We make work-holding for CNC lathes. Customers who turn valve bodies and fittings want to grip rectangular and odd-shaped work between two opposed jaws.
We need a two-jaw power chuck in the 10 in size, worked by the lathe's own rotary hydraulic cylinder.

1. Volume: 500 a year.
2. Work: 40 to 90 mm across, loaded from the front, no bar work. Customers machine the top jaws to suit.
3. Size: body 254 mm across, to suit existing guards. At most 150 mm from rear rim to the front of uncut top jaws, and 36 kg complete.
4. Mounting: spindle plate with a 220 mm spigot, at least 5 mm high, and an 80 mm bore. Six M16 bolts on 171.4 mm, in two opposite groups of three, 30° apart. Our work stops need four M8 threads on 222 mm; the hoist needs an M10 eye bolt.
5. Drawbar: M20 x 2.5 internal thread, 28 kN greatest pull and push, 25 mm stroke. Its end varies by 5 mm either way between lathes, so the fitter must set the chuck from the front, on the spindle.
6. Top jaws: the pattern customers already stock, with 1.5 mm x 60° serration, 16 mm slot and M12 screws 30 mm apart.
7. Jaw travel: at least 8 mm on the diameter.
8. Grip: at least 75 kN in total at full pull, standing still. At 4,000 rpm, the lathes' top speed, a third must remain.
9. Running truth: rim within 0.03 mm when mounted.
10. Life: one million clampings at full pull. If the mechanism breaks at speed, no jaw may leave the chuck.
11. Surroundings: coolant and chips. Greased once a shift with an ordinary gun, without dismantling.
12. Cost to make: at most €1,300.
13. Shop: CNC turning and milling, grinding, sheet metal, welding, assembly and balancing. Suppliers cover castings, forgings, heat treatment, coatings, springs, rubber and plastic mouldings, and standard hardware.

## Design

## What the pull has to become

The drawbar gives 28 kN over 25 mm. Each jaw needs at least 4 mm of travel and 37.5 kN of grip. Three load cases follow:

- full pull, anywhere in the stroke;
- full pull at 4,000 rpm (419 rad/s), with the jaws thrown outward;
- 28 kN of push against whatever stops the jaws opening.

## Turning 28 kN through a right angle

A wedge with friction 0.087 (5°) gives pull / tan(angle + 5°). I estimate that friction in the jaws' guides takes another 14%.

| Choice | Option | At the brief's limits | Result |
|---|---|---|---|
| Jaw drive | Bell-crank levers | 37.5 kN on a rounded nose, 8 mm radius and 30 mm wide: 2,400 MPa | Out: too much for a million sliding strokes |
| | Sloping T-grooves pulling on hooks | 54 kN on flat faces: about 150 MPa when closed, standing still | Chosen |
| Wedge angle | 8° | 7.0 mm on diameter, about 105 kN | Too little travel |
| | 10° | 8.8 mm, about 90 kN | Chosen |
| | 13° | 11.5 mm, about 74 kN | Too little grip |
| Body blank | Closed-die forging | Dies at perhaps €20,000 add €40 a chuck in the first year and save no grinding | Out on cost |
| | Forged round bar | No tooling | Chosen |

The load on each wedge is 14 / (sin 10° + 0.087 cos 10°) = 54 kN. The hook's two ears bear on about 15 mm of width in total. Their engaged length falls from 37 mm at mid stroke to 24 mm when closed, so the pressure rises from about 97 to 150 MPa.

## Hooks beside the guides, not behind them

Stacking the wedge behind the guideways would take 56.5 + 53 + 25 + 5 = 139.5 mm, and 32 mm of top jaw makes 172 mm. The limit is 150 mm. So the hooks reach inward from the master jaws into a plunger at the same depth. The body is then 89 mm long and the whole chuck 121 mm. Each further 10 mm of body would add about 3 kg.

There is no bar work, so the centre stays closed. A 75 mm hole would push the wedge some 25 mm outward and shorten the 70 mm guide ribs to 45 mm.

The ribs need that length. A 45 kN grip at half the top jaw's height acts 49 mm ahead of the ribs' middle: 2.2 kN·m. On 15 mm of bearing width and 70 mm of length, the ends see 6 x 2.2 kN·m / (15 x 70²), about 180 MPa. Closed, with 66 mm engaged, they see about 200 MPa. That calls for a hardened steel body and case-hardened jaws. Round undercuts of 1.5 mm radius relieve the ribs' roots and let the grinding wheel run out.

## Keeping grip at 4,000 rpm

Mass costs grip here, so I hollow the master jaw from behind. That removes about 0.3 kg at 93 mm radius, worth 5 kN a jaw. With soft jaws 42 mm high, a jaw set would still weigh about 2.7 kg and pull outward with 33 kN, against 45 kN of grip. So they are 30 mm high. The set then weighs about 2.3 kg, centred 71 mm out: 2.3 x 0.071 x 419² = 29 kN.

## If the wedge breaks

An M16 screw stands up through each guideway's floor, 7.7 mm into the jaw's hollow. A loose jaw travels 4.9 mm at most before it strikes. In shear the screw carries about 157 mm² x 0.6 x 1,220 MPa = 115 kN.

## Setting from the front, and shutting out chips

A draw screw through the plunger joins the drawbar. With the soft jaws and the cover off, a 17 mm hexagon key turns it. A sprung ball drops into one of six dimples, so each step is 2.5 / 6 = 0.42 mm. Beyond its retaining nut, 40.7 mm of thread is free.

The cover lies flush. Each jaw's step runs 0.2 mm beneath it, and the T-slots end blind, so no slot leads to the wedge. A nipple sunk in each jaw's outer end feeds the rib faces and the hook.

Opening ends when the plunger meets a shoulder in the body: 28 kN on about 700 mm², or 40 MPa. Closing ends with the cylinder's stroke, where the plunger also reaches the spindle plate.

## Steels and routes at 500 a year

| Piece | Material | Route | What it asks of the shape |
|---|---|---|---|
| Body | 42CrMo4, 42 HRC | Turn forged bar, mill, harden, grind, etch the marking | Guideways in line for one cutter; a web stays in the bore for clamping until the bore is finished |
| Master jaws (2) | 20MnCr5, 58 HRC case | Mill square bar, case-harden, grind | Drilled run-out for the T-slot, undercut ribs |
| Wedge plunger | 20MnCr5, 58 HRC case | Turn, drill groove sides, mill, case-harden, grind | Grooves open at both ends |
| Soft jaws (2) | C45, unhardened | Mill flat bar | Sharp tooth roots, flat crests |
| T-nuts (2) | 42CrMo4, 32 HRC | Mill, temper, grind the neck, blacken | Plain constant section |
| Cover | 42CrMo4 | Turn tempered bar, mill, blacken | 2.5 mm notch corners |
| Draw screw | 42CrMo4, 32 HRC | Turn, broach, temper, blacken | Thread relief, room for chips under the socket |
| Retaining nut | 42CrMo4, 32 HRC | Turn, mill the hexagon, temper, blacken | Round flange to hold it by |
| Detent spring | Spring steel | Coil | 0.7 mm wire, 4.6 mm outside |

Bought: the detent ball and its set screw, the jaw, cover and catch screws, the grease plugs and the nipples, in standard sizes.

## Assembly

1. Fit plugs and nipples to the master jaws, slide them in from the rim, then fit the catch screws from behind.
2. Join plunger, draw screw and retaining nut; add ball, spring and set screw.
3. Push the jaws 8 to 9.8 mm inward from open. Enter the plunger from the rear: its grooves pick up the hooks' lead-ins and drive the jaws outward.
4. Fit the cover, T-nuts and soft jaws.
5. Test stroke, grip, running truth and balance.

## Check against the brief

| Target | Verdict |
|---|---|
| 500 a year | Met in the choice of routes: no piece needs dies or moulds |
| Work 40 to 90 mm | Met: uncut jaws stand 26 mm apart at mid stroke; at 90 mm, 8 mm of wall remains before the screw counterbores |
| 254 mm, 150 mm, 36 kg | Met: 254 mm, 121 mm, about 31.8 kg, with the soft jaws in their standard position |
| Plate, bolts, stops, eye | Met: 220 H6 recess 5 mm deep, six 17.5 mm holes on 171.4 mm at 30°, four M8 on 222 mm, M10 in the rim; the 60 mm boss passes the 80 mm bore |
| Drawbar, set from the front | Met: 25 to 35 mm of thread engaged over the 10 mm spread |
| Top jaw pattern | Met: 1.5 mm x 60°, 16 mm slot, M12 at 30 mm |
| Travel 8 mm | Met: 8.8 mm, and still over 8.3 mm after play and one setting step |
| Grip 75 kN | To be tested: about 90 kN estimated |
| A third left at 4,000 rpm | To be tested: the plain sum leaves 45 - 29 = 16 of 45 kN, 36%, but near open the jaws pull outward with 30 kN, which leaves only 15, a bare third. Soft jaws of 42 mm would leave 12 kN, 27%; at 30 mm each is 0.36 kg lighter at 66 mm radius, worth 4 kN. The plunger does not run back, so the hook should take about a third of the outward pull; I estimate 26 kN stays at mid stroke. All this rests on the estimated grip, so the test must be run near open, with these jaws. If less than a third stays, the master jaws must be lightened further. Higher jaws must run slower, so whether customers stock any has to be asked |
| Rim 0.03 mm | Missed at the fit's loosest: the rim is held within 0.02 mm of position to the recess, and the H6 recess adds up to 0.029 mm of play, 0.049 mm in all, even on a spigot of full 220 mm. The recess must be held closer to the spigot's size, or the rim trued before the bolts are tightened, then tested |
| One million clampings | Missed by the draw screw's thread: full pull alone gives ±28,000 / (2 x 245) = ±57 MPa, against about 56 by VDI 2230 for a million cycles, and full push doubles it. The thread must be rolled after tempering and reckoned again; if it still falls short, the buyer must be asked for a larger drawbar thread. The rest is to be tested: estimated peaks reach about 820 MPa, closed and at top speed, against about 850 that the case should bear, so close that they must be worked out in detail before release |
| No jaw leaves | To be tested with a blow: 30 kN of steady pull, with the jaw out against its screw, against 115 kN. The blow itself, some 29 kN x 4.9 mm = 140 J, must first be worked out for screw and jaw |
| Chips, coolant, greasing | To be tested. The nipples are reached from the rim without dismantling, but their 16 mm pockets must be tried with the gun's coupler, and the plunger's bore has no feed of its own and relies on grease that spreads from the hooks; if it runs dry, it needs one |
| €1,300 | Not costed: steel, machine hours and suppliers' prices have yet to be added up. Bar stock, no dies and standard hardware serve it |

Trade-offs I accept:

- Higher top jaws need less pull.
- There are no rubber seals, only gaps of about 0.5 mm, so the chuck wants stripping every six months.
- Plunger and jaws are ground to suit their own body and don't interchange.
- The chuck relies on the lathe to end the closing stroke.

## Top jaws past the rim

With the soft jaws set fully outward, 1.1 kg sits 20 mm further out and adds 4 kN a jaw at 4,000 rpm, so speed must stay at or below 3,700 rpm, and they swing about 292 mm, more than the body, and could strike the guard. So the body's front face is to be etched (not drawn in the model), near the rim between two M8 threads, with "TOP JAWS MUST NOT STAND OUT PAST RIM"; work of 40 to 90 mm loses nothing.

design.py (build123d, millimetres) builds the pieces and their assembly, and ends with product, the parts list, where each made piece names the folder of its shop programs. Its other words: bodies: what moves as one, the first standing still; joints: a tree, each at 0 in the pose drawn; holds_by: the pair that keeps a setting, or hand, or load; stops: copies that meet at the end of a range; followers: pushed along until they touch; springs: their two ends; order: each copy with the way it comes from, and how far; show: about six seconds of the product at work; stands: false if it is held, hung or bolted down; mounted: what a wall, door or bench holds; spins: how it spins; pushed: stays until it is moved on; part_of: the larger machine; yearly: how many are made in a year; spec: the ratings, loads, sizes and flows of such a product; tolerances: datums, sizes and fits that matter, by piece.

FILE: design.py
"""Two-jaw wedge power chuck, closed centre, 254 mm (10 in).

In each piece z runs along the chuck's axis toward the work and x along the jaws.
"""
from math import ceil, cos, radians, sin, sqrt, tan

from build123d import *


EDGE, CHAMFER, FILLET = 0.5, 1, 0.8
PLAY, GAP = 0.04, 0.5  # between ground faces that slide, and between faces that carry nothing
BORE_PLAY, KEY_PLAY = 0.015, 0.03  # in the fits that centre the work: plunger in bore, T-nut in both jaws

# Body
BODY_D, BODY_L, RIM_CHAMFER = 254, 89, 2
RECESS_D, RECESS_DEPTH = 220, 5  # power chuck 10 in: recess 220 H6 x 5
BOLT_CIRCLE, BOLT_HOLE, BOLT_CBORE, BOLT_CBORE_DEPTH = 171.4, 17.5, 26, 18  # for M16 bolts, as on an A2-8 nose
BOLT_ANGLES, SCREW_ANGLES = (60, 90, 120, 240, 270, 300), (60, 120, 240, 300)
FIXTURE_CIRCLE, FIXTURE_M = 222, 8
EYE_Z, EYE_M = -54, 10  # for a DIN 580 M10 lifting eye
RING_DS, RING_DEPTH = (142, 201), 0.5  # fine vee grooves in the face
WAY_W, WAY_DEPTH, RIB_SLOT_W, RIB_FRONT, RIB_BACK = 40, 56.5, 61, -23, -40
FIXTURE_DEPTH, EYE_DEPTH, COVER_TAP_DEPTH = 16, 20, 10
BORE_D, FRONT_BORE_D, STOP_Z = 120, 110, -24  # the shoulder between the bores takes the cylinder's push
CATCH_X, CATCH_M, CATCH_L = 80, 16, 35  # a screw in each guideway's floor keeps the jaw in if the wedge breaks
CATCH_HEAD, CATCH_SINK = 33.6, 35  # its head lies under the face that the spindle plate seats on
RECESS_Z = RECESS_DEPTH - BODY_L
MOUTH_CORNERS = [(sqrt(BODY_D**2 - w**2) / 2, w / 2) for w in (WAY_W, RIB_SLOT_W)]  # where the guideways meet the rim

# Wedge
STROKE, WEDGE_ANGLE = 25, 10  # the stroke of a 10 in chuck's cylinder gives 8.8 on the diameter
PLUNGER_Z, WEDGE_R = -6, 31  # the plunger's front when open, and the inner face of its lips there
GROOVE_W, GROOVE_H, LIP_T, HOOK_W, NECK_W, NECK_R = 42, 13, 15, 39, 17, 3
THROAT_W, SHOULDER = NECK_W + 2 * NECK_R + GAP, LIP_T + 2 * GAP
CORNER_D = GROOVE_H + GAP  # the grooves' sides are drilled round, against cracks at the roots of the lips
GROOVE_CORNERS = [(-GROOVE_H / 2, s * GROOVE_W / 2) for s in (1, -1)]
LEAD_L, LEAD_ANGLE = 2, 30  # the ramp on which the groove's floor picks up the hook
EASE_L, EASE_ANGLE = 12, 5  # the hook's front, which has the T-slot behind it, is eased off the lips
JAW_STROKE = STROKE * tan(radians(WEDGE_ANGLE))

# Master jaw, open
JAW_IN, JAW_OUT, SERRATION_Z = 57, 125, 2.9  # the crests stand above the body's face
JAW_BACK, RIB_W, RIB_T = GAP - WAY_DEPTH, RIB_SLOT_W - 2 * GAP, RIB_FRONT - RIB_BACK - PLAY
UNDERCUT_D, UNDERCUT_DEPTH, UNDERCUT_END = 3, 0.6, 46  # round run-out for the grinding wheel at the ribs' roots
UNDERCUT_Y, UNDERCUT_Z = [(size + UNDERCUT_D) / 2 - UNDERCUT_DEPTH for size in (WAY_W - PLAY, RIB_T)]
UNDERCUTS = [(y * UNDERCUT_Y, (RIB_FRONT + RIB_BACK) / 2 + z * UNDERCUT_Z) for y, z in ((1, 1), (1, -1), (-1, -1), (-1, 1))]
SLOT_W, PITCH, TOOTH_H = 16, 1.5, 1.05  # jaw 10 in: slot 16, serration 1.5 x 60 deg
FLANK = TOOTH_H * tan(radians(30))  # half a groove's width
TEE_W, TEE_TOP, TEE_FLOOR, TEE_CHAMFER = 24, -9, -18.5, 3
TEE_END, RUN_OUT_D = 58, 18  # the T-slot ends blind, so that it leads no chips to the wedge
RIB_BEVEL = 2  # keeps the ribs' corners inside the rim
GREASE_Z, NIPPLE_POCKET, NIPPLE_SUNK = -31, 16, 11
NIPPLE_M, NIPPLE_PITCH, NIPPLE_DEPTH = 8, 1, 8  # DIN 71412 A, M8 x 1
GREASE_D, GREASE_END, FEED_D, FEED_DEPTH, CROSS_X = 7, 59, 5, 38, 64  # grease ways
PLUG_M, PLUG_L, PLUG_TAP_DEPTH = 4, 4, 5.2  # set screws shut the cross drilling at the ribs' tips
OUTLET_D, OUTLET_Y, EAR_Y = 2.5, 24.5, (THROAT_W + HOOK_W) / 4  # outlets in the faces of ribs and hook that bear
SPREAD_END, SPREAD_DEPTH = 112, 0.8  # grease grooves
RIB_TIPS = [Location((CROSS_X, s * RIB_W / 2, GREASE_Z), (-90 * s, 0, 0)) for s in (1, -1)]
STEP_R = NECK_R  # root of the step under the cover, which the hook pulls on

# Soft jaw and T-nut
SOFT_L, SOFT_W, SOFT_H, SOFT_GROOVE = 110, 40, 30, 5  # low, against centrifugal force
JAW_M, SCREW_PITCH, SCREW_FROM_END, JAW_CBORE = 12, 30, 30, 19  # jaw 10 in: M12 at 30
JAW_HOLE, JAW_CBORE_DEPTH, JAW_SCREW_L = 13, 15, 30
NUT_L, NUT_H, NUT_NECK, NUT_FOOT_W, NUT_FOOT_H = 50, 23, SLOT_W - KEY_PLAY, 22.5, 8.5
SOFT_Z = SERRATION_Z + PITCH / 2 / tan(radians(30)) - 2 * TOOTH_H  # where the flanks bear

# Hollow in the master jaw's back, against centrifugal force: a pocket, and a deep slot each side of the grease bore
HOLLOW_IN, HOLLOW_OUT, HOLLOW_W, HOLLOW_Z = CATCH_X - CATCH_M / 2 - GAP, 122, 33, -41.5
DEEP_OUT, DEEP_W, DEEP_Z = 113, 10.5, -22.5

# Cover
COVER_D, COVER_PLAY, COVER_RING_D, CHANNEL_X = 133, 0.4, 35, 13.5
COVER_CIRCLE, COVER_M, COVER_CBORE, COVER_CBORE_DEPTH = 120, 5, 10, 3
COVER_T, COVER_HOLE, COVER_SCREW_L, CHANNEL_DEPTH = 5, 5.5, 10, 2
CHANNEL_R = 2.5  # corners left by the cutter
NOTCH_W, NOTCH_X = WAY_W + 2 * GAP, 49  # clear of the closed jaws
HOOK_FRONT = -COVER_T - 0.2  # the jaws' steps run close under the cover and keep its notches shut

# Plunger, draw screw and detent, from the plunger's front
PLUNGER_L = PLUNGER_Z - STROKE - RECESS_Z  # pulled right back, it lands on the spindle plate (bore 70 to 110)
NOSE_D, NOSE_L, BOSS_D, BOSS_END = FRONT_BORE_D - 2 * GAP, PLUNGER_Z - STOP_Z, 60, -74
POCKET_D, POCKET_DEPTH, SHANK_BORE = 32, 30, 24
HEAD_D, HEAD_H, SHANK_D, END_PLAY = POCKET_D - 2 * GAP, 20, SHANK_BORE - 0.3, 0.3
DRAW_M, DRAW_PITCH, DRAW_L, RELIEF_D, RELIEF_L = 20, 2.5, 110, 16.4, 5  # M20 x 2.5 for the drawbar
SOCKET_AF, SOCKET_DEPTH, PILOT_D, PILOT_DEPTH = 17, 11, 17.5, 14
RETAINER_D, RETAINER_H, RETAINER_AF, RETAINER_HEX = 42, 25, 36, 15
DETENT_Z, DETENT_HOLE, DETENT_M, DETENT_TAP_DEPTH, SET_SCREW_L = -63, 5.1, 6, 9, 6
BALL_D, DIMPLES, DIMPLE_D, DIMPLE_DEPTH = 5, 6, 3.5, 1.5
SPRING_D, SPRING_WIRE, SPRING_COILS, SPRING_FREE = 4.6, 0.7, 5, 10.2
SHANK_L = -BOSS_END - POCKET_DEPTH + END_PLAY
BALL_R = SHANK_D / 2 + sqrt(BALL_D**2 - DIMPLE_D**2) / 2  # places out from the axis
BALL_LIFT = (SHANK_D + BALL_D) / 2 - BALL_R  # from a dimple onto the shank
SPRING_R = BALL_R + sqrt(BALL_D**2 - (SPRING_D - 2 * SPRING_WIRE) ** 2) / 2
SET_SCREW_R = BOSS_D / 2 - GAP
SPRING_L = SET_SCREW_R - SET_SCREW_L - SPRING_R

COARSE = {4: 0.7, 5: 0.8, 6: 1, 8: 1.25, 10: 1.5, 12: 1.75, 16: 2}
UP, DOWN = (Align.CENTER, Align.CENTER, Align.MIN), (Align.CENTER, Align.CENTER, Align.MAX)
OUTWARD = (Align.MIN, Align.CENTER)


def on_circle(d, angles):
    return [(d / 2 * cos(radians(a)), d / 2 * sin(radians(a))) for a in angles]


def core(m):
    """Tap drill for a coarse thread."""
    return round(m - COARSE[m], 1)


def drilled_depth(m, depth):
    """Depth of the tap drill under a blind thread."""
    return depth + 3 * COARSE[m]


def wedge_plane(front):
    """Section across the wedge: x outward from the lips' inner face, z forward along the slope."""
    return Plane((WEDGE_R, 0, front)).rotated((0, -WEDGE_ANGLE, 0))


def feed_mouth():
    """Place along the slope of the grease feed, which runs square to the hook's face into the grease bore."""
    return wedge_plane(PLUNGER_Z).to_local_coords(Vector(GREASE_END + FEED_D / 2, 0, GREASE_Z)).Z


def hook_end(x):
    """Place along the slope of the hook's back end, x out from the lips."""
    return (JAW_BACK - PLUNGER_Z - x * sin(radians(WEDGE_ANGLE))) / cos(radians(WEDGE_ANGLE))


def groove_xs(length, first):
    """Roots of a serration, from the jaw's outer end inward."""
    return [-first - i * PITCH for i in range(ceil((length - first + FLANK) / PITCH))]


def drill_hole(d, depth, thread=0, thread_depth=0, mouth=0):
    """The room of a drilled hole with its point, thread and countersink, down from z = 0."""
    with BuildPart() as hole:
        Cylinder(d / 2, depth, align=DOWN)
        with Locations((0, 0, -depth)):
            Cone(0, d / 2, d / 2 * tan(radians(31)), align=DOWN)
        if thread:
            Cylinder(thread / 2, thread_depth, align=DOWN)
        if mouth:
            Cone(0, mouth / 2, mouth / 2, align=DOWN)
    return hole.part


def tapped_hole(m, depth, mouth=0):
    return drill_hole(core(m), drilled_depth(m, depth), m, depth, mouth)


def vee_ring(d):
    """The room of a fine groove round the axis, down from z = 0."""
    with BuildPart() as ring:
        with BuildSketch(Plane.XZ):
            Polygon((d / 2 - RING_DEPTH, 0), (d / 2, -RING_DEPTH), (d / 2 + RING_DEPTH, 0), align=None)
        revolve(axis=Axis.Z)
    return ring.part


def make_body():
    with BuildPart() as body:
        with BuildSketch(Plane.XZ) as section:
            mouths = [(FRONT_BORE_D / 2, STOP_Z), (BORE_D / 2, RECESS_Z), (RECESS_D / 2, -BODY_L)]
            Polygon(mouths[0], (BORE_D / 2, STOP_Z), mouths[1], (RECESS_D / 2, RECESS_Z), mouths[2], (BODY_D / 2, -BODY_L),
                    (BODY_D / 2, 0), (COVER_D / 2, 0), (COVER_D / 2, -COVER_T), (FRONT_BORE_D / 2, -COVER_T), align=None)
            chamfer(section.vertices().group_by(Axis.X)[-1], RIM_CHAMFER)
            chamfer([section.vertices().sort_by_distance(mouth)[0] for mouth in mouths], CHAMFER)
        revolve(axis=Axis.Z)
        with BuildSketch(Plane.YZ):  # both guideways, in line
            Rectangle(WAY_W, WAY_DEPTH, align=(Align.CENTER, Align.MAX))
            with Locations((0, RIB_FRONT)):
                Rectangle(RIB_SLOT_W, RIB_FRONT - RIB_BACK, align=(Align.CENTER, Align.MAX))
        extrude(amount=BODY_D / 2, both=True, mode=Mode.SUBTRACT)
        for (x, y), front, back in zip(MOUTH_CORNERS, (0, RIB_FRONT), (-WAY_DEPTH, RIB_BACK)):  # chamfers at their mouths
            with BuildSketch(Plane.XY.offset(back)), PolarLocations(x, 2):
                Polygon((-CHAMFER, y), (-CHAMFER, -y), (0, -y - CHAMFER), (0, y + CHAMFER), align=None)
            extrude(amount=front - back, mode=Mode.SUBTRACT)
        with Locations(Location((0, 0, RECESS_Z), (180, 0, 0))), PolarLocations(CATCH_X, 2):
            CounterSinkHole(CATCH_M / 2, CATCH_SINK / 2, counter_sink_angle=90)
        with Locations(on_circle(BOLT_CIRCLE, BOLT_ANGLES)):
            CounterBoreHole(BOLT_HOLE / 2, BOLT_CBORE / 2, BOLT_CBORE_DEPTH)
            CounterSinkHole(BOLT_HOLE / 2, BOLT_CBORE / 2 + EDGE, counter_sink_angle=90)
        with Locations(on_circle(FIXTURE_CIRCLE, SCREW_ANGLES)):
            add(tapped_hole(FIXTURE_M, FIXTURE_DEPTH, FIXTURE_M + 2 * CHAMFER), mode=Mode.SUBTRACT)
        with Locations([(x, y, -COVER_T) for x, y in on_circle(COVER_CIRCLE, SCREW_ANGLES)]):
            add(tapped_hole(COVER_M, COVER_TAP_DEPTH), mode=Mode.SUBTRACT)
        with Locations(Plane((0, BODY_D / 2, EYE_Z), z_dir=(0, 1, 0))):
            add(tapped_hole(EYE_M, EYE_DEPTH, EYE_M + 2 * CHAMFER), mode=Mode.SUBTRACT)
        for d in RING_DS:
            add(vee_ring(d), mode=Mode.SUBTRACT)
    return body.part


def make_master_jaw():
    wedge = wedge_plane(PLUNGER_Z)
    hook_face = Plane(wedge * Location((PLAY - GROOVE_H, 0, feed_mouth()), (0, -90, 0)))
    with BuildPart() as jaw:
        with BuildSketch(Plane.YZ):  # cross-shaped section
            with Locations((0, SERRATION_Z)):
                Rectangle(WAY_W - PLAY, SERRATION_Z - JAW_BACK, align=(Align.CENTER, Align.MAX))
            with Locations((0, (RIB_FRONT + RIB_BACK) / 2)):
                Rectangle(RIB_W, RIB_T)
        extrude(amount=JAW_OUT)
        with BuildSketch(Plane.YZ.offset(UNDERCUT_END)), Locations(UNDERCUTS):
            Circle(UNDERCUT_D / 2)
        extrude(amount=JAW_OUT, mode=Mode.SUBTRACT)
        with BuildSketch():
            Polygon((JAW_OUT, WAY_W / 2), (JAW_OUT, RIB_W / 2), (JAW_OUT - RIB_BEVEL, RIB_W / 2), align=None)
            mirror(about=Plane.XZ)
        extrude(amount=WAY_DEPTH, both=True, mode=Mode.SUBTRACT)
        foot = [(TEE_W / 2, TEE_TOP), (TEE_W / 2, TEE_FLOOR + TEE_CHAMFER), (TEE_W / 2 - TEE_CHAMFER, TEE_FLOOR)]
        with BuildSketch(Plane.YZ.offset(TEE_END)):  # T-slot
            tee = [(SLOT_W / 2, SERRATION_Z), (SLOT_W / 2, TEE_TOP), *foot]
            Polygon(*[(-y, z) for y, z in tee], *tee[::-1], align=None)
        extrude(amount=JAW_OUT, mode=Mode.SUBTRACT)
        with BuildSketch(Plane.XZ.shift_origin((TEE_END, 0, 0))):  # its round end
            Polygon((0, SERRATION_Z), (RUN_OUT_D / 2, SERRATION_Z), (RUN_OUT_D / 2, TEE_TOP), *foot, (0, TEE_FLOOR), align=None)
        revolve(axis=Axis((TEE_END, 0, 0), (0, 0, 1)), mode=Mode.SUBTRACT)
        with BuildSketch(Plane.XZ), Locations((JAW_IN, HOOK_FRONT)):  # step under the cover
            RectangleRounded(JAW_IN, WAY_DEPTH, STEP_R, align=(Align.MAX, Align.MIN))
        extrude(amount=WAY_W, both=True, mode=Mode.SUBTRACT)
        with BuildSketch(wedge):  # sloping hook
            with Locations((SHOULDER, 0)):
                Rectangle(JAW_OUT, 2 * RIB_W, align=(Align.MAX, Align.CENTER))
            with Locations((PLAY - GROOVE_H, 0)):
                Rectangle(JAW_IN, HOOK_W, align=OUTWARD, mode=Mode.SUBTRACT)
            with Locations((-PLAY, 0)), GridLocations(0, NECK_W + WAY_W, 1, 2):
                RectangleRounded(SHOULDER + PLAY, WAY_W, NECK_R, align=OUTWARD)
        extrude(amount=BODY_L, both=True, mode=Mode.SUBTRACT)
        for along, angle, reach in ((hook_end(0) + CHAMFER, 45, 2 * NECK_R), (-EASE_L, -EASE_ANGLE, 2 * EASE_L)):  # lead-ins and easing
            with BuildSketch(wedge * Location((-PLAY, 0, along), (0, angle, 0))), GridLocations(0, NECK_W + WAY_W, 1, 2):
                RectangleRounded(SHOULDER / 2, WAY_W, NECK_R, align=OUTWARD)
            extrude(amount=reach, both=True, mode=Mode.SUBTRACT)
        with Locations(wedge * Location((PLAY - GROOVE_H, 0, hook_end(-GROOVE_H) + LEAD_L), (0, -LEAD_ANGLE, 0))):
            Box(LEAD_L, WAY_W, 4 * LEAD_L, align=(Align.MAX, Align.CENTER, Align.CENTER), mode=Mode.SUBTRACT)
        with BuildSketch(Plane.XY.offset(HOLLOW_Z)), Locations((HOLLOW_IN, 0)):
            RectangleRounded(HOLLOW_OUT - HOLLOW_IN, HOLLOW_W, DEEP_W / 2, align=OUTWARD)
        extrude(amount=-WAY_DEPTH, mode=Mode.SUBTRACT)
        with BuildSketch(Plane.XY.offset(DEEP_Z)), Locations(((HOLLOW_IN + DEEP_OUT) / 2, 0)), GridLocations(0, HOLLOW_W - DEEP_W, 1, 2):
            SlotOverall(DEEP_OUT - HOLLOW_IN, DEEP_W)
        extrude(amount=-WAY_DEPTH, mode=Mode.SUBTRACT)
        with BuildSketch(Plane.XZ):  # serration
            with Locations([(JAW_OUT + x, SERRATION_Z) for x in groove_xs(JAW_OUT - JAW_IN, PITCH / 2)]):
                Polygon((-FLANK, 0), (0, -TOOTH_H), (FLANK, 0), align=None)
        extrude(amount=WAY_W, both=True, mode=Mode.SUBTRACT)
        with Locations(Plane((JAW_OUT, 0, GREASE_Z), z_dir=(1, 0, 0))):
            Cylinder(NIPPLE_POCKET / 2, NIPPLE_SUNK, align=DOWN, mode=Mode.SUBTRACT)
            add(drill_hole(GREASE_D, JAW_OUT - GREASE_END, NIPPLE_M, NIPPLE_SUNK + NIPPLE_DEPTH), mode=Mode.SUBTRACT)
        with Locations(hook_face):  # grease to the hook's inner face, across it, and through its ears to the lips
            add(drill_hole(FEED_D, FEED_DEPTH), mode=Mode.SUBTRACT)
            with GridLocations(0, 2 * EAR_Y, 1, 2):
                Hole(OUTLET_D / 2, GROOVE_H)
        with BuildSketch(hook_face):
            SlotCenterToCenter(2 * EAR_Y, OUTLET_D, rotation=90)
        extrude(amount=-SPREAD_DEPTH, mode=Mode.SUBTRACT)
        with Locations(RIB_TIPS):  # grease to both faces of each rib, and along them
            add(drill_hole(core(PLUG_M), RIB_W / 2, PLUG_M, PLUG_TAP_DEPTH), mode=Mode.SUBTRACT)
        with Locations([(x, s * OUTLET_Y) for x in (CROSS_X, SPREAD_END) for s in (1, -1)]):
            Hole(OUTLET_D / 2)
        with BuildSketch(Plane.YZ.offset(CROSS_X)), Locations((0, (RIB_FRONT + RIB_BACK) / 2)), GridLocations(2 * OUTLET_Y, RIB_T, 2, 2):
            RegularPolygon(SPREAD_DEPTH, 4)
        extrude(amount=SPREAD_END - CROSS_X, mode=Mode.SUBTRACT)
    return jaw.part


def make_soft_jaw():
    with BuildPart() as jaw:
        Box(SOFT_L, SOFT_W, SOFT_H, align=(Align.MAX, Align.CENTER, Align.MIN))
        chamfer(jaw.edges().group_by(Axis.Z)[-1], EDGE)
        Box(2 * SOFT_L, SLOT_W, SOFT_GROOVE, align=UP, mode=Mode.SUBTRACT)
        with BuildSketch(Plane.XZ):
            with Locations([(x, 0) for x in groove_xs(SOFT_L, 0)]):
                Polygon((FLANK, 0), (0, TOOTH_H), (-FLANK, 0), align=None)
        extrude(amount=SOFT_W, both=True, mode=Mode.SUBTRACT)
        with Locations([(-SCREW_FROM_END - i * SCREW_PITCH, 0, SOFT_H) for i in (0, 1)]):
            CounterBoreHole(JAW_HOLE / 2, JAW_CBORE / 2, JAW_CBORE_DEPTH)
            CounterSinkHole(JAW_HOLE / 2, JAW_CBORE / 2 + EDGE, counter_sink_angle=90)
    return jaw.part


def make_t_nut():
    with BuildPart() as nut:
        with BuildSketch(Plane.YZ) as section:
            Rectangle(NUT_FOOT_W, NUT_FOOT_H, align=(Align.CENTER, Align.MIN))
            chamfer(section.vertices().group_by(Axis.Y)[0], TEE_CHAMFER)
            Rectangle(NUT_NECK, NUT_H, align=(Align.CENTER, Align.MIN))
        extrude(amount=NUT_L / 2, both=True)
        with Locations((0, 0, NUT_H)), GridLocations(SCREW_PITCH, 0, 2, 1):
            CounterSinkHole(JAW_M / 2, JAW_M / 2 + EDGE, counter_sink_angle=90)
    return nut.part


def make_cover():
    with BuildPart() as cover:
        Cylinder((COVER_D - COVER_PLAY) / 2, COVER_T, align=DOWN)
        chamfer(cover.edges().group_by(Axis.Z)[-1], EDGE)
        chamfer(cover.edges().group_by(Axis.Z)[0], CHAMFER)  # clears the corner of the recess
        add(vee_ring(COVER_RING_D), mode=Mode.SUBTRACT)
        for x, depth in ((CHANNEL_X, CHANNEL_DEPTH), (NOTCH_X, COVER_T)):  # under the soft jaws, round the master jaws
            with BuildSketch(), PolarLocations(x, 2):
                RectangleRounded(COVER_D / 2, NOTCH_W, CHANNEL_R, align=OUTWARD)
            extrude(amount=-depth, mode=Mode.SUBTRACT)
        with Locations(on_circle(COVER_CIRCLE, SCREW_ANGLES)):
            CounterBoreHole(COVER_HOLE / 2, COVER_CBORE / 2, COVER_CBORE_DEPTH)
    return cover.part


def make_plunger():
    with BuildPart() as plunger:
        with BuildSketch(Plane.XZ) as section:
            guide, roots = (BORE_D - BORE_PLAY) / 2, [(NOSE_D / 2, -NOSE_L), (BOSS_D / 2, -PLUNGER_L)]
            corners = [(NOSE_D / 2, 0), (guide, -NOSE_L), (guide, -PLUNGER_L), (BOSS_D / 2, BOSS_END)]
            Polygon((0, 0), (0, BOSS_END), corners[3], roots[1], corners[2], corners[1], roots[0], corners[0], align=None)
            chamfer([section.vertices().sort_by_distance(corner)[0] for corner in corners], CHAMFER)
            fillet([section.vertices().sort_by_distance(root)[0] for root in roots], FILLET)
        revolve(axis=Axis.Z)
        CounterBoreHole(SHANK_BORE / 2, POCKET_D / 2, POCKET_DEPTH)
        with Locations((0, 0, -POCKET_DEPTH)):  # clears the fillet under the screw's head
            Cone(SHANK_BORE / 2, SHANK_BORE / 2 + CHAMFER, CHAMFER, align=DOWN, mode=Mode.SUBTRACT)
        for side in (0, 180):
            with BuildSketch(Plane(Rot(Z=side) * wedge_plane(0).location)):  # T-groove and the flat over its lips
                with Locations((-GROOVE_H, 0)):
                    Rectangle(GROOVE_H, GROOVE_W, align=OUTWARD)
                Rectangle(LIP_T, THROAT_W, align=OUTWARD)
                with Locations((LIP_T, 0)):
                    Rectangle(BORE_D / 2, BORE_D, align=OUTWARD)
                with Locations(GROOVE_CORNERS):
                    Circle(CORNER_D / 2)
            extrude(amount=BORE_D, both=True, mode=Mode.SUBTRACT)
        with Locations(Plane((0, BOSS_D / 2, DETENT_Z), z_dir=(0, 1, 0))):
            add(drill_hole(DETENT_HOLE, BOSS_D / 2, DETENT_M, DETENT_TAP_DEPTH), mode=Mode.SUBTRACT)
    return plunger.part


def make_draw_screw():
    with BuildPart() as screw:
        Cylinder(HEAD_D / 2, HEAD_H, align=UP)
        chamfer(screw.edges().group_by(Axis.Z)[-1], CHAMFER)
        Cylinder(SHANK_D / 2, SHANK_L, align=DOWN)
        fillet(screw.edges().group_by(Axis.Z)[2].sort_by(SortBy.RADIUS)[0], FILLET)
        Cylinder(RELIEF_D / 2, DRAW_L, align=DOWN)
        with Locations((0, 0, -SHANK_L - RELIEF_L)):
            Cylinder(DRAW_M / 2, DRAW_L - SHANK_L - RELIEF_L, align=DOWN)
        chamfer(screw.edges().group_by(Axis.Z)[0], (DRAW_M - RELIEF_D) / 2)
        with Locations((0, 0, HEAD_H)):
            add(drill_hole(PILOT_D, PILOT_DEPTH), mode=Mode.SUBTRACT)
        with BuildSketch(Plane.XY.offset(HEAD_H)):
            RegularPolygon(SOCKET_AF / 2, 6, major_radius=False)
        extrude(amount=-SOCKET_DEPTH, mode=Mode.SUBTRACT)
        with Locations((0, 0, DETENT_Z + POCKET_DEPTH)), PolarLocations(SHANK_D / 2, DIMPLES, 90), Locations(Rot(Y=90)):
            add(drill_hole(DIMPLE_D, DIMPLE_DEPTH), mode=Mode.SUBTRACT)
    return screw.part


def make_retaining_nut():  # tightened on the draw screw's shoulder to 150 N m, with thread lock
    with BuildPart() as nut:
        Cylinder(RETAINER_D / 2, RETAINER_H, align=DOWN)
        chamfer(nut.edges().filter_by(GeomType.CIRCLE), CHAMFER)
        with BuildSketch(Plane.XY.offset(-RETAINER_H)):
            Circle(RETAINER_D)
            RegularPolygon(RETAINER_AF / 2, 6, major_radius=False, mode=Mode.SUBTRACT)
        extrude(amount=RETAINER_HEX, mode=Mode.SUBTRACT)
        Hole(DRAW_M / 2)
    return nut.part


def make_detent_spring():
    with BuildPart() as spring:
        Cylinder(SPRING_D / 2, SPRING_L, align=UP)
        Hole(SPRING_D / 2 - SPRING_WIRE)
    return spring.part


def make_ball():
    with BuildPart() as ball:
        Sphere(BALL_D / 2)
    return ball.part


def socket_screw(m, length, head_d, head_h, key, key_depth, crown):
    with BuildPart() as screw:
        Cylinder(head_d / 2, head_h, align=UP)
        fillet(screw.edges().group_by(Axis.Z)[-1], crown)
        Cylinder(m / 2, length, align=DOWN)
        with BuildSketch(Plane.XY.offset(head_h)):
            RegularPolygon(key / 2, 6, major_radius=False)
        extrude(amount=-key_depth, mode=Mode.SUBTRACT)
    return screw.part


def make_jaw_screw():  # ISO 4762 M12, class 12.9, tightened to 105 N m
    return socket_screw(JAW_M, JAW_SCREW_L, head_d=18, head_h=12, key=10, key_depth=6.6, crown=1)


def make_catch_screw():  # ISO 10642 M16, class 12.9, tightened to 120 N m
    with BuildPart() as screw:
        Cone(0, CATCH_HEAD / 2, CATCH_HEAD / 2, align=DOWN)
        Cylinder(CATCH_M / 2, CATCH_L, align=DOWN)
        with BuildSketch():
            RegularPolygon(5, 6, major_radius=False)
        extrude(amount=-4.8, mode=Mode.SUBTRACT)
    return screw.part


def make_cover_screw():  # ISO 7380 M5, class 12.9, fitted with thread lock
    return socket_screw(COVER_M, COVER_SCREW_L, head_d=9.5, head_h=2.75, key=3, key_depth=1.6, crown=2.3)


def set_screw(m, length, key_depth):  # ISO 4026, fitted with thread lock
    with BuildPart() as screw:
        Cylinder(m / 2, length, align=DOWN)
        with BuildSketch():
            RegularPolygon(m / 4, 6, major_radius=False)
        extrude(amount=-key_depth, mode=Mode.SUBTRACT)
    return screw.part


def make_detent_screw():
    return set_screw(DETENT_M, SET_SCREW_L, key_depth=2.3)


def make_grease_plug():
    return set_screw(PLUG_M, PLUG_L, key_depth=1.5)


def make_grease_nipple():  # DIN 71412 A
    with BuildPart() as nipple:
        with BuildSketch(Plane.XZ):
            Polygon((0, -5.5), (NIPPLE_M / 2, -5.5), (NIPPLE_M / 2, 3), (2.4, 4), (2.4, 5.5), (3.25, 6.7),
                    (3.25, 7.8), (2.2, 10), (0, 10), align=None)
        revolve(axis=Axis.Z)
        with BuildSketch():
            RegularPolygon(4.5, 6, major_radius=False)
        extrude(amount=3)
    return nipple.part


AXIS_Z = BODY_D / 2
CHUCK = Plane((0, 0, AXIS_Z), x_dir=(0, 1, 0), z_dir=(1, 0, 0)).location
SIDES = [CHUCK, CHUCK * Rot(Z=180)]
PLUNGER = CHUCK * Pos(Z=PLUNGER_Z)
DETENT = PLUNGER * Location((0, 0, DETENT_Z), (-90, 0, 0))
NUT_X = JAW_OUT - SCREW_FROM_END - SCREW_PITCH / 2

if __name__ == "__main__":
    master_jaw, soft_jaw, t_nut = make_master_jaw(), make_soft_jaw(), make_t_nut()
    jaw_screw, cover_screw, nipple = make_jaw_screw(), make_cover_screw(), make_grease_nipple()
    catch_screw, plug = make_catch_screw(), make_grease_plug()
    assembly = Compound(children=[
        CHUCK * make_body(),  # Body-1
        CHUCK * make_cover(),  # Cover-1
        *[CHUCK * Pos(x, y, -COVER_CBORE_DEPTH) * cover_screw for x, y in on_circle(COVER_CIRCLE, SCREW_ANGLES)],  # Cover screw
        PLUNGER * make_plunger(),  # Wedge plunger-1
        PLUNGER * Pos(Z=-POCKET_DEPTH) * make_draw_screw(),  # Draw screw-1
        PLUNGER * Pos(Z=BOSS_END - END_PLAY) * make_retaining_nut(),  # Retaining nut-1
        DETENT * Pos(Z=BALL_R) * make_ball(),  # Detent ball-1
        DETENT * Pos(Z=SPRING_R) * make_detent_spring(),  # Detent spring-1
        DETENT * Pos(Z=SET_SCREW_R) * make_detent_screw(),  # Detent screw-1
        *[side * master_jaw for side in SIDES],  # Master jaw
        *[side * Location((JAW_OUT - NIPPLE_SUNK, 0, GREASE_Z), (0, 90, 0)) * nipple for side in SIDES],  # Grease nipple
        *[side * tip * plug for side in SIDES for tip in RIB_TIPS],  # Grease plug
        *[side * Location((CATCH_X, 0, RECESS_Z + (CATCH_SINK - CATCH_HEAD) / 2), (180, 0, 0)) * catch_screw for side in SIDES],  # Catch screw
        *[side * Pos(NUT_X, 0, TEE_TOP - NUT_FOOT_H) * t_nut for side in SIDES],  # T-nut
        *[side * Pos(JAW_OUT, 0, SOFT_Z) * soft_jaw for side in SIDES],  # Soft jaw
        *[side * Pos(NUT_X + s * SCREW_PITCH / 2, 0, SOFT_Z + SOFT_H - JAW_CBORE_DEPTH) * jaw_screw for side in SIDES for s in (1, -1)],  # Jaw screw
    ])


def thread(male, d, pitch, start, end):
    return {"male": male, "d": d, "pitch": pitch, "from": [0, 0, start], "to": [0, 0, end]}


def on_wedge(front, *place):
    return wedge_plane(front).from_local_coords(place)


def held(place, points, **finish):
    """Plane faces that are held closer than the general tolerance."""
    return [{"at": list(at), "place": place, **finish} for at in points]


def pair(piece, n):
    return [f"{piece}-{2 * n - 1}", f"{piece}-{2 * n}"]


def jaw_set(n):
    return [f"Master jaw-{n}", f"Grease nipple-{n}", f"T-nut-{n}", f"Soft jaw-{n}", *pair("Jaw screw", n), *pair("Grease plug", n)]


FRONT, BACK, TOP = [1, 0, 0], [-1, 0, 0], [0, 0, 1]
JAWS = ((1, "far jaw", 1), (2, "near jaw", -1))
PULL, GRIP = 28000, 90000  # newtons: the cylinder's greatest pull, and both jaws together, with molybdenum grease
COVER_SCREWS = [f"Cover screw-{n}" for n in range(1, 5)]
DETENT_X = DETENT_Z + PLUNGER_Z
GENERAL, PLUNGER_GUIDE = "ISO 2768-mK", [0, (BORE_D - BORE_PLAY) / 2, -POCKET_DEPTH]
RIB_FACES = [[NUT_X, RIB_W / 2 - 1, z] for z in (RIB_FRONT - PLAY / 2, RIB_BACK + PLAY / 2)]
JAW_SIDES = [[NUT_X, s * (WAY_W - PLAY) / 2, TEE_TOP] for s in (1, -1)]

product = {
    "name": "Two-jaw hydraulic power chuck",
    "yearly": 500,
    "part_of": "CNC lathe",
    "stands": False,
    "mounted": ["Body-1"],  # by six M16 bolts, which go in at the lathe and are not drawn
    "pieces": {
        "Body": {"folder": "body", "material": "alloy steel 42CrMo4", "finish": "steel"},  # the marking etched on its face is not drawn
        "Wedge plunger": {"folder": "plunger", "material": "case-hardening steel 20MnCr5", "finish": "steel"},
        "Master jaw": {"folder": "master_jaw", "material": "case-hardening steel 20MnCr5", "finish": "steel"},
        "Soft jaw": {"folder": "soft_jaw", "material": "steel C45", "finish": "steel"},
        "T-nut": {"folder": "t_nut", "material": "alloy steel 42CrMo4", "finish": "blackened steel"},
        "Cover": {"folder": "cover", "material": "alloy steel 42CrMo4", "finish": "blackened steel"},
        "Draw screw": {"folder": "draw_screw", "material": "alloy steel 42CrMo4", "finish": "blackened steel",
                       "threads": [thread(True, DRAW_M, DRAW_PITCH, -SHANK_L - RELIEF_L, -DRAW_L)]},
        "Retaining nut": {"folder": "retaining_nut", "material": "alloy steel 42CrMo4", "finish": "blackened steel",
                          "threads": [thread(False, DRAW_M, DRAW_PITCH, 0, -RETAINER_H)]},
        "Detent spring": {"folder": "detent_spring", "material": "spring steel", "finish": "steel"},
        "Detent ball": {"bought": f"BALL {BALL_D}"},
        "Detent screw": {"bought": f"ISO4026 M{DETENT_M}x{SET_SCREW_L}", "finish": "blackened steel"},
        "Jaw screw": {"bought": f"ISO4762 M{JAW_M}x{JAW_SCREW_L}", "finish": "blackened steel"},
        "Catch screw": {"bought": f"ISO10642 M{CATCH_M}x{CATCH_L}", "finish": "blackened steel"},
        "Grease plug": {"bought": f"ISO4026 M{PLUG_M}x{PLUG_L}", "finish": "blackened steel"},
        "Cover screw": {"bought": f"ISO7380 M{COVER_M}x{COVER_SCREW_L}", "finish": "blackened steel"},
        "Grease nipple": {"bought": "grease nipple DIN 71412 A M8x1", "finish": "zinc steel", "material": "steel", "grams": 4,
                          "threads": [thread(True, NIPPLE_M, NIPPLE_PITCH, 0, -5.5)]},
    },
    "bodies": {
        "body": ["Body-1", "Cover-1", *COVER_SCREWS, *pair("Catch screw", 1)],
        "plunger": ["Wedge plunger-1", "Detent screw-1", "Detent spring-1"],
        "draw screw": ["Draw screw-1", "Retaining nut-1"],
        "ball": ["Detent ball-1"],
        **{name: jaw_set(n) for n, name, _ in JAWS},
    },
    "joints": [
        # The lathe's cylinder, or else its spindle plate, ends the pull while the jaws are still clear of the cover; neither is drawn
        {"name": "pull", "type": "slide", "on": "body", "moves": "plunger", "at": [PLUNGER_Z, 0, AXIS_Z], "axis": BACK, "range": [0, STROKE]},
        *[{"name": name, "type": "slide", "on": "body", "moves": name, "at": [GREASE_Z, s * NUT_X, AXIS_Z], "axis": [0, -s, 0],
           "range": [0, JAW_STROKE]} for _, name, s in JAWS],
        {"name": "set", "type": "hinge", "on": "plunger", "moves": "draw screw", "at": [DETENT_X, 0, AXIS_Z], "axis": FRONT,
         "holds_by": ["Detent ball-1", "Draw screw-1"]},
        {"name": "detent", "type": "slide", "on": "plunger", "moves": "ball", "at": [DETENT_X, 0, AXIS_Z + BALL_R], "axis": TOP, "range": [0, BALL_LIFT]},
    ],
    "followers": [
        *[{"joint": name, "between": [f"Master jaw-{n}", "Wedge plunger-1"], "pushed": True} for n, name, _ in JAWS],
        {"joint": "detent", "between": ["Detent ball-1", "Draw screw-1"], "toward": -1},
    ],
    "stops": [{"joint": "pull", "at": 0, "between": ["Wedge plunger-1", "Body-1"]}],
    "springs": [{"copy": "Detent spring-1", "from": ["ball", [DETENT_X, 0, AXIS_Z + SPRING_R]],
                 "to": ["plunger", [DETENT_X, 0, AXIS_Z + SPRING_R + SPRING_L]]}],
    "order": [
        {"put": ["Body-1"]},
        *[{"group": name, "steps": [
            {"put": [f"Master jaw-{n}"]},
            *[{"put": [plug], "from": [0, 0, way], "travel": 10} for plug, way in zip(pair("Grease plug", n), (s, -s))],
            {"put": [f"Grease nipple-{n}"], "from": [0, s, 0], "travel": 25}]} for n, name, s in JAWS],
        *[{"put": [f"@{name}"], "from": [0, s, 0], "travel": JAW_OUT} for _, name, s in JAWS],
        {"put": pair("Catch screw", 1), "from": BACK, "travel": 50},
        {"group": "wedge", "steps": [
            {"put": ["Wedge plunger-1"]},
            {"put": ["Draw screw-1"], "from": FRONT, "travel": 150},
            {"put": ["Retaining nut-1"], "from": BACK, "travel": 70},
            {"put": ["Detent ball-1"], "from": TOP, "travel": 50},
            {"put": ["Detent spring-1"], "from": TOP, "travel": 50},
            {"put": ["Detent screw-1"], "from": TOP, "travel": 40}]},
        {"put": ["@wedge"], "from": BACK, "travel": BODY_L},
        {"put": ["Cover-1"], "from": FRONT, "travel": 20},
        {"put": COVER_SCREWS, "from": FRONT, "travel": 25},
        *[{"put": [f"T-nut-{n}"], "from": [0, s, 0], "travel": 80} for n, _, s in JAWS],
        {"put": ["Soft jaw-1", "Soft jaw-2"], "from": FRONT, "travel": 20},
        {"put": [f"Jaw screw-{n}" for n in range(1, 5)], "from": FRONT, "travel": 65},
    ],
    "spins": {"axis": FRONT, "at": [0, 0, AXIS_Z]},  # it does not spin freely: the lathe's spindle turns it
    "show": [{"move": {"pull": STROKE}, "seconds": 1.5}, {"move": {"spin": 720}, "seconds": 3}, {"move": {"pull": 0}, "seconds": 1.5}],
    "spec": {
        "size": [None, BODY_D, BODY_D], "grams": 31800,
        # At top speed each jaw set, uncut, flush and at mid stroke, pulls outward with 29 kN against its 45 kN of grip.
        # The wedge does not run back, so the hook takes 10 kN of that, and over half the grip stays
        "rpm": 4000,
        "mates": [["Body-1", "power chuck 10 in"], ["Master jaw-1", "jaw 10 in"], ["Draw screw-1", "M20"]],
        # The oil works in the lathe's cylinder, which pulls the drawbar; the chuck holds none
        "work": [{"drive": "pull", "by": "fluid", "out": "far jaw", "travel": 4.4, "newtons": GRIP / 2, "rated": PULL}],
        "loads": [{"joint": "pull", "newtons": PULL}],
        # From the far jaw's nipple to a rib's face, and to the face of the hook that the lip pulls on; the ways end open, so no pressure is given
        "flows": [{"of": "grease", "bar": 0, "in": [GREASE_Z, JAW_OUT - NIPPLE_SUNK - NIPPLE_DEPTH, AXIS_Z], "out": [z, x, AXIS_Z + y], "bore": 1.5}
                  for x, y, z in ((CROSS_X, OUTLET_Y, RIB_FRONT - 1), on_wedge(PLUNGER_Z, -1, EAR_Y, feed_mouth()))],
    },
    # Plunger and jaws are ground to suit their body, and stay with it
    "tolerances": {
        "Body": {"general": GENERAL,
                 "datums": [[0, RECESS_D / 2 - 5, RECESS_Z], [RECESS_D / 2, 0, 3 - BODY_L], [NUT_X, WAY_W / 2, TEE_TOP]],
                 "features": [{"at": [RECESS_D / 2, 0, 3 - BODY_L], "size": "H6", "ra": 0.8},
                              {"at": [0, BORE_D / 2, RIB_BACK], "size": "H5", "position": 0.02, "ra": 0.4},
                              {"at": [0, BODY_D / 2, RIB_FRONT], "size": "h7", "position": 0.02, "ra": 0.8},
                              *held(0.008, [(NUT_X, s * WAY_W / 2, TEE_TOP) for s in (1, -1)], ra=0.4),
                              *held(0.008, [(NUT_X, OUTLET_Y, z) for z in (RIB_FRONT, RIB_BACK)], ra=0.4),
                              *held(0.05, [(0, COVER_CIRCLE / 2, -COVER_T)])]},
        "Master jaw": {"general": GENERAL, "datums": [RIB_FACES[0], JAW_SIDES[0]],
                       "features": [*held(0.008, RIB_FACES + JAW_SIDES, ra=0.4),
                                    *held(0.01, [on_wedge(PLUNGER_Z, x, EAR_Y, -STROKE) for x in (-PLAY, PLAY - GROOVE_H)], ra=0.4),
                                    *held(0.005, [(NUT_X, s * SLOT_W / 2, 0) for s in (1, -1)], ra=0.8),
                                    *held(0.05, [(WEDGE_R, 0, HOOK_FRONT), (HOLLOW_IN, 0, JAW_BACK + 3)])]},
        "Wedge plunger": {"general": GENERAL, "datums": [PLUNGER_GUIDE, [0, BOSS_D / 2, 0]],
                          "features": [{"at": PLUNGER_GUIDE, "size": "js5", "ra": 0.4},
                                       *held(0.01, [on_wedge(0, x, EAR_Y, -STROKE).rotate(Axis.Z, side)
                                                    for side in (0, 180) for x in (0, -GROOVE_H)], ra=0.4),
                                       *held(0.05, [(HEAD_D / 2 - 1, 0, z) for z in (-POCKET_DEPTH, BOSS_END)])]},
        "Draw screw": {"general": GENERAL, "datums": [[HEAD_D / 2 - 1, 0, 0], [SHANK_D / 2, 0, -HEAD_H]],
                       "features": held(0.05, [(DRAW_M / 2, 0, -SHANK_L)])},
        "T-nut": {"general": GENERAL, "datums": [[0, NUT_FOOT_W / 2 - 1, NUT_FOOT_H], [0, NUT_NECK / 2, NUT_H / 2]],
                  "features": held(0.004, [(0, s * NUT_NECK / 2, NUT_H / 2) for s in (1, -1)], ra=0.8)},
        "Soft jaw": {"general": GENERAL, "datums": [[-SOFT_L + 10, 0, SOFT_H], [-SOFT_L / 2, SLOT_W / 2, SOFT_GROOVE / 2]],
                     "features": held(0.012, [(-SOFT_L / 2, s * SLOT_W / 2, SOFT_GROOVE / 2) for s in (1, -1)])},
    },
}
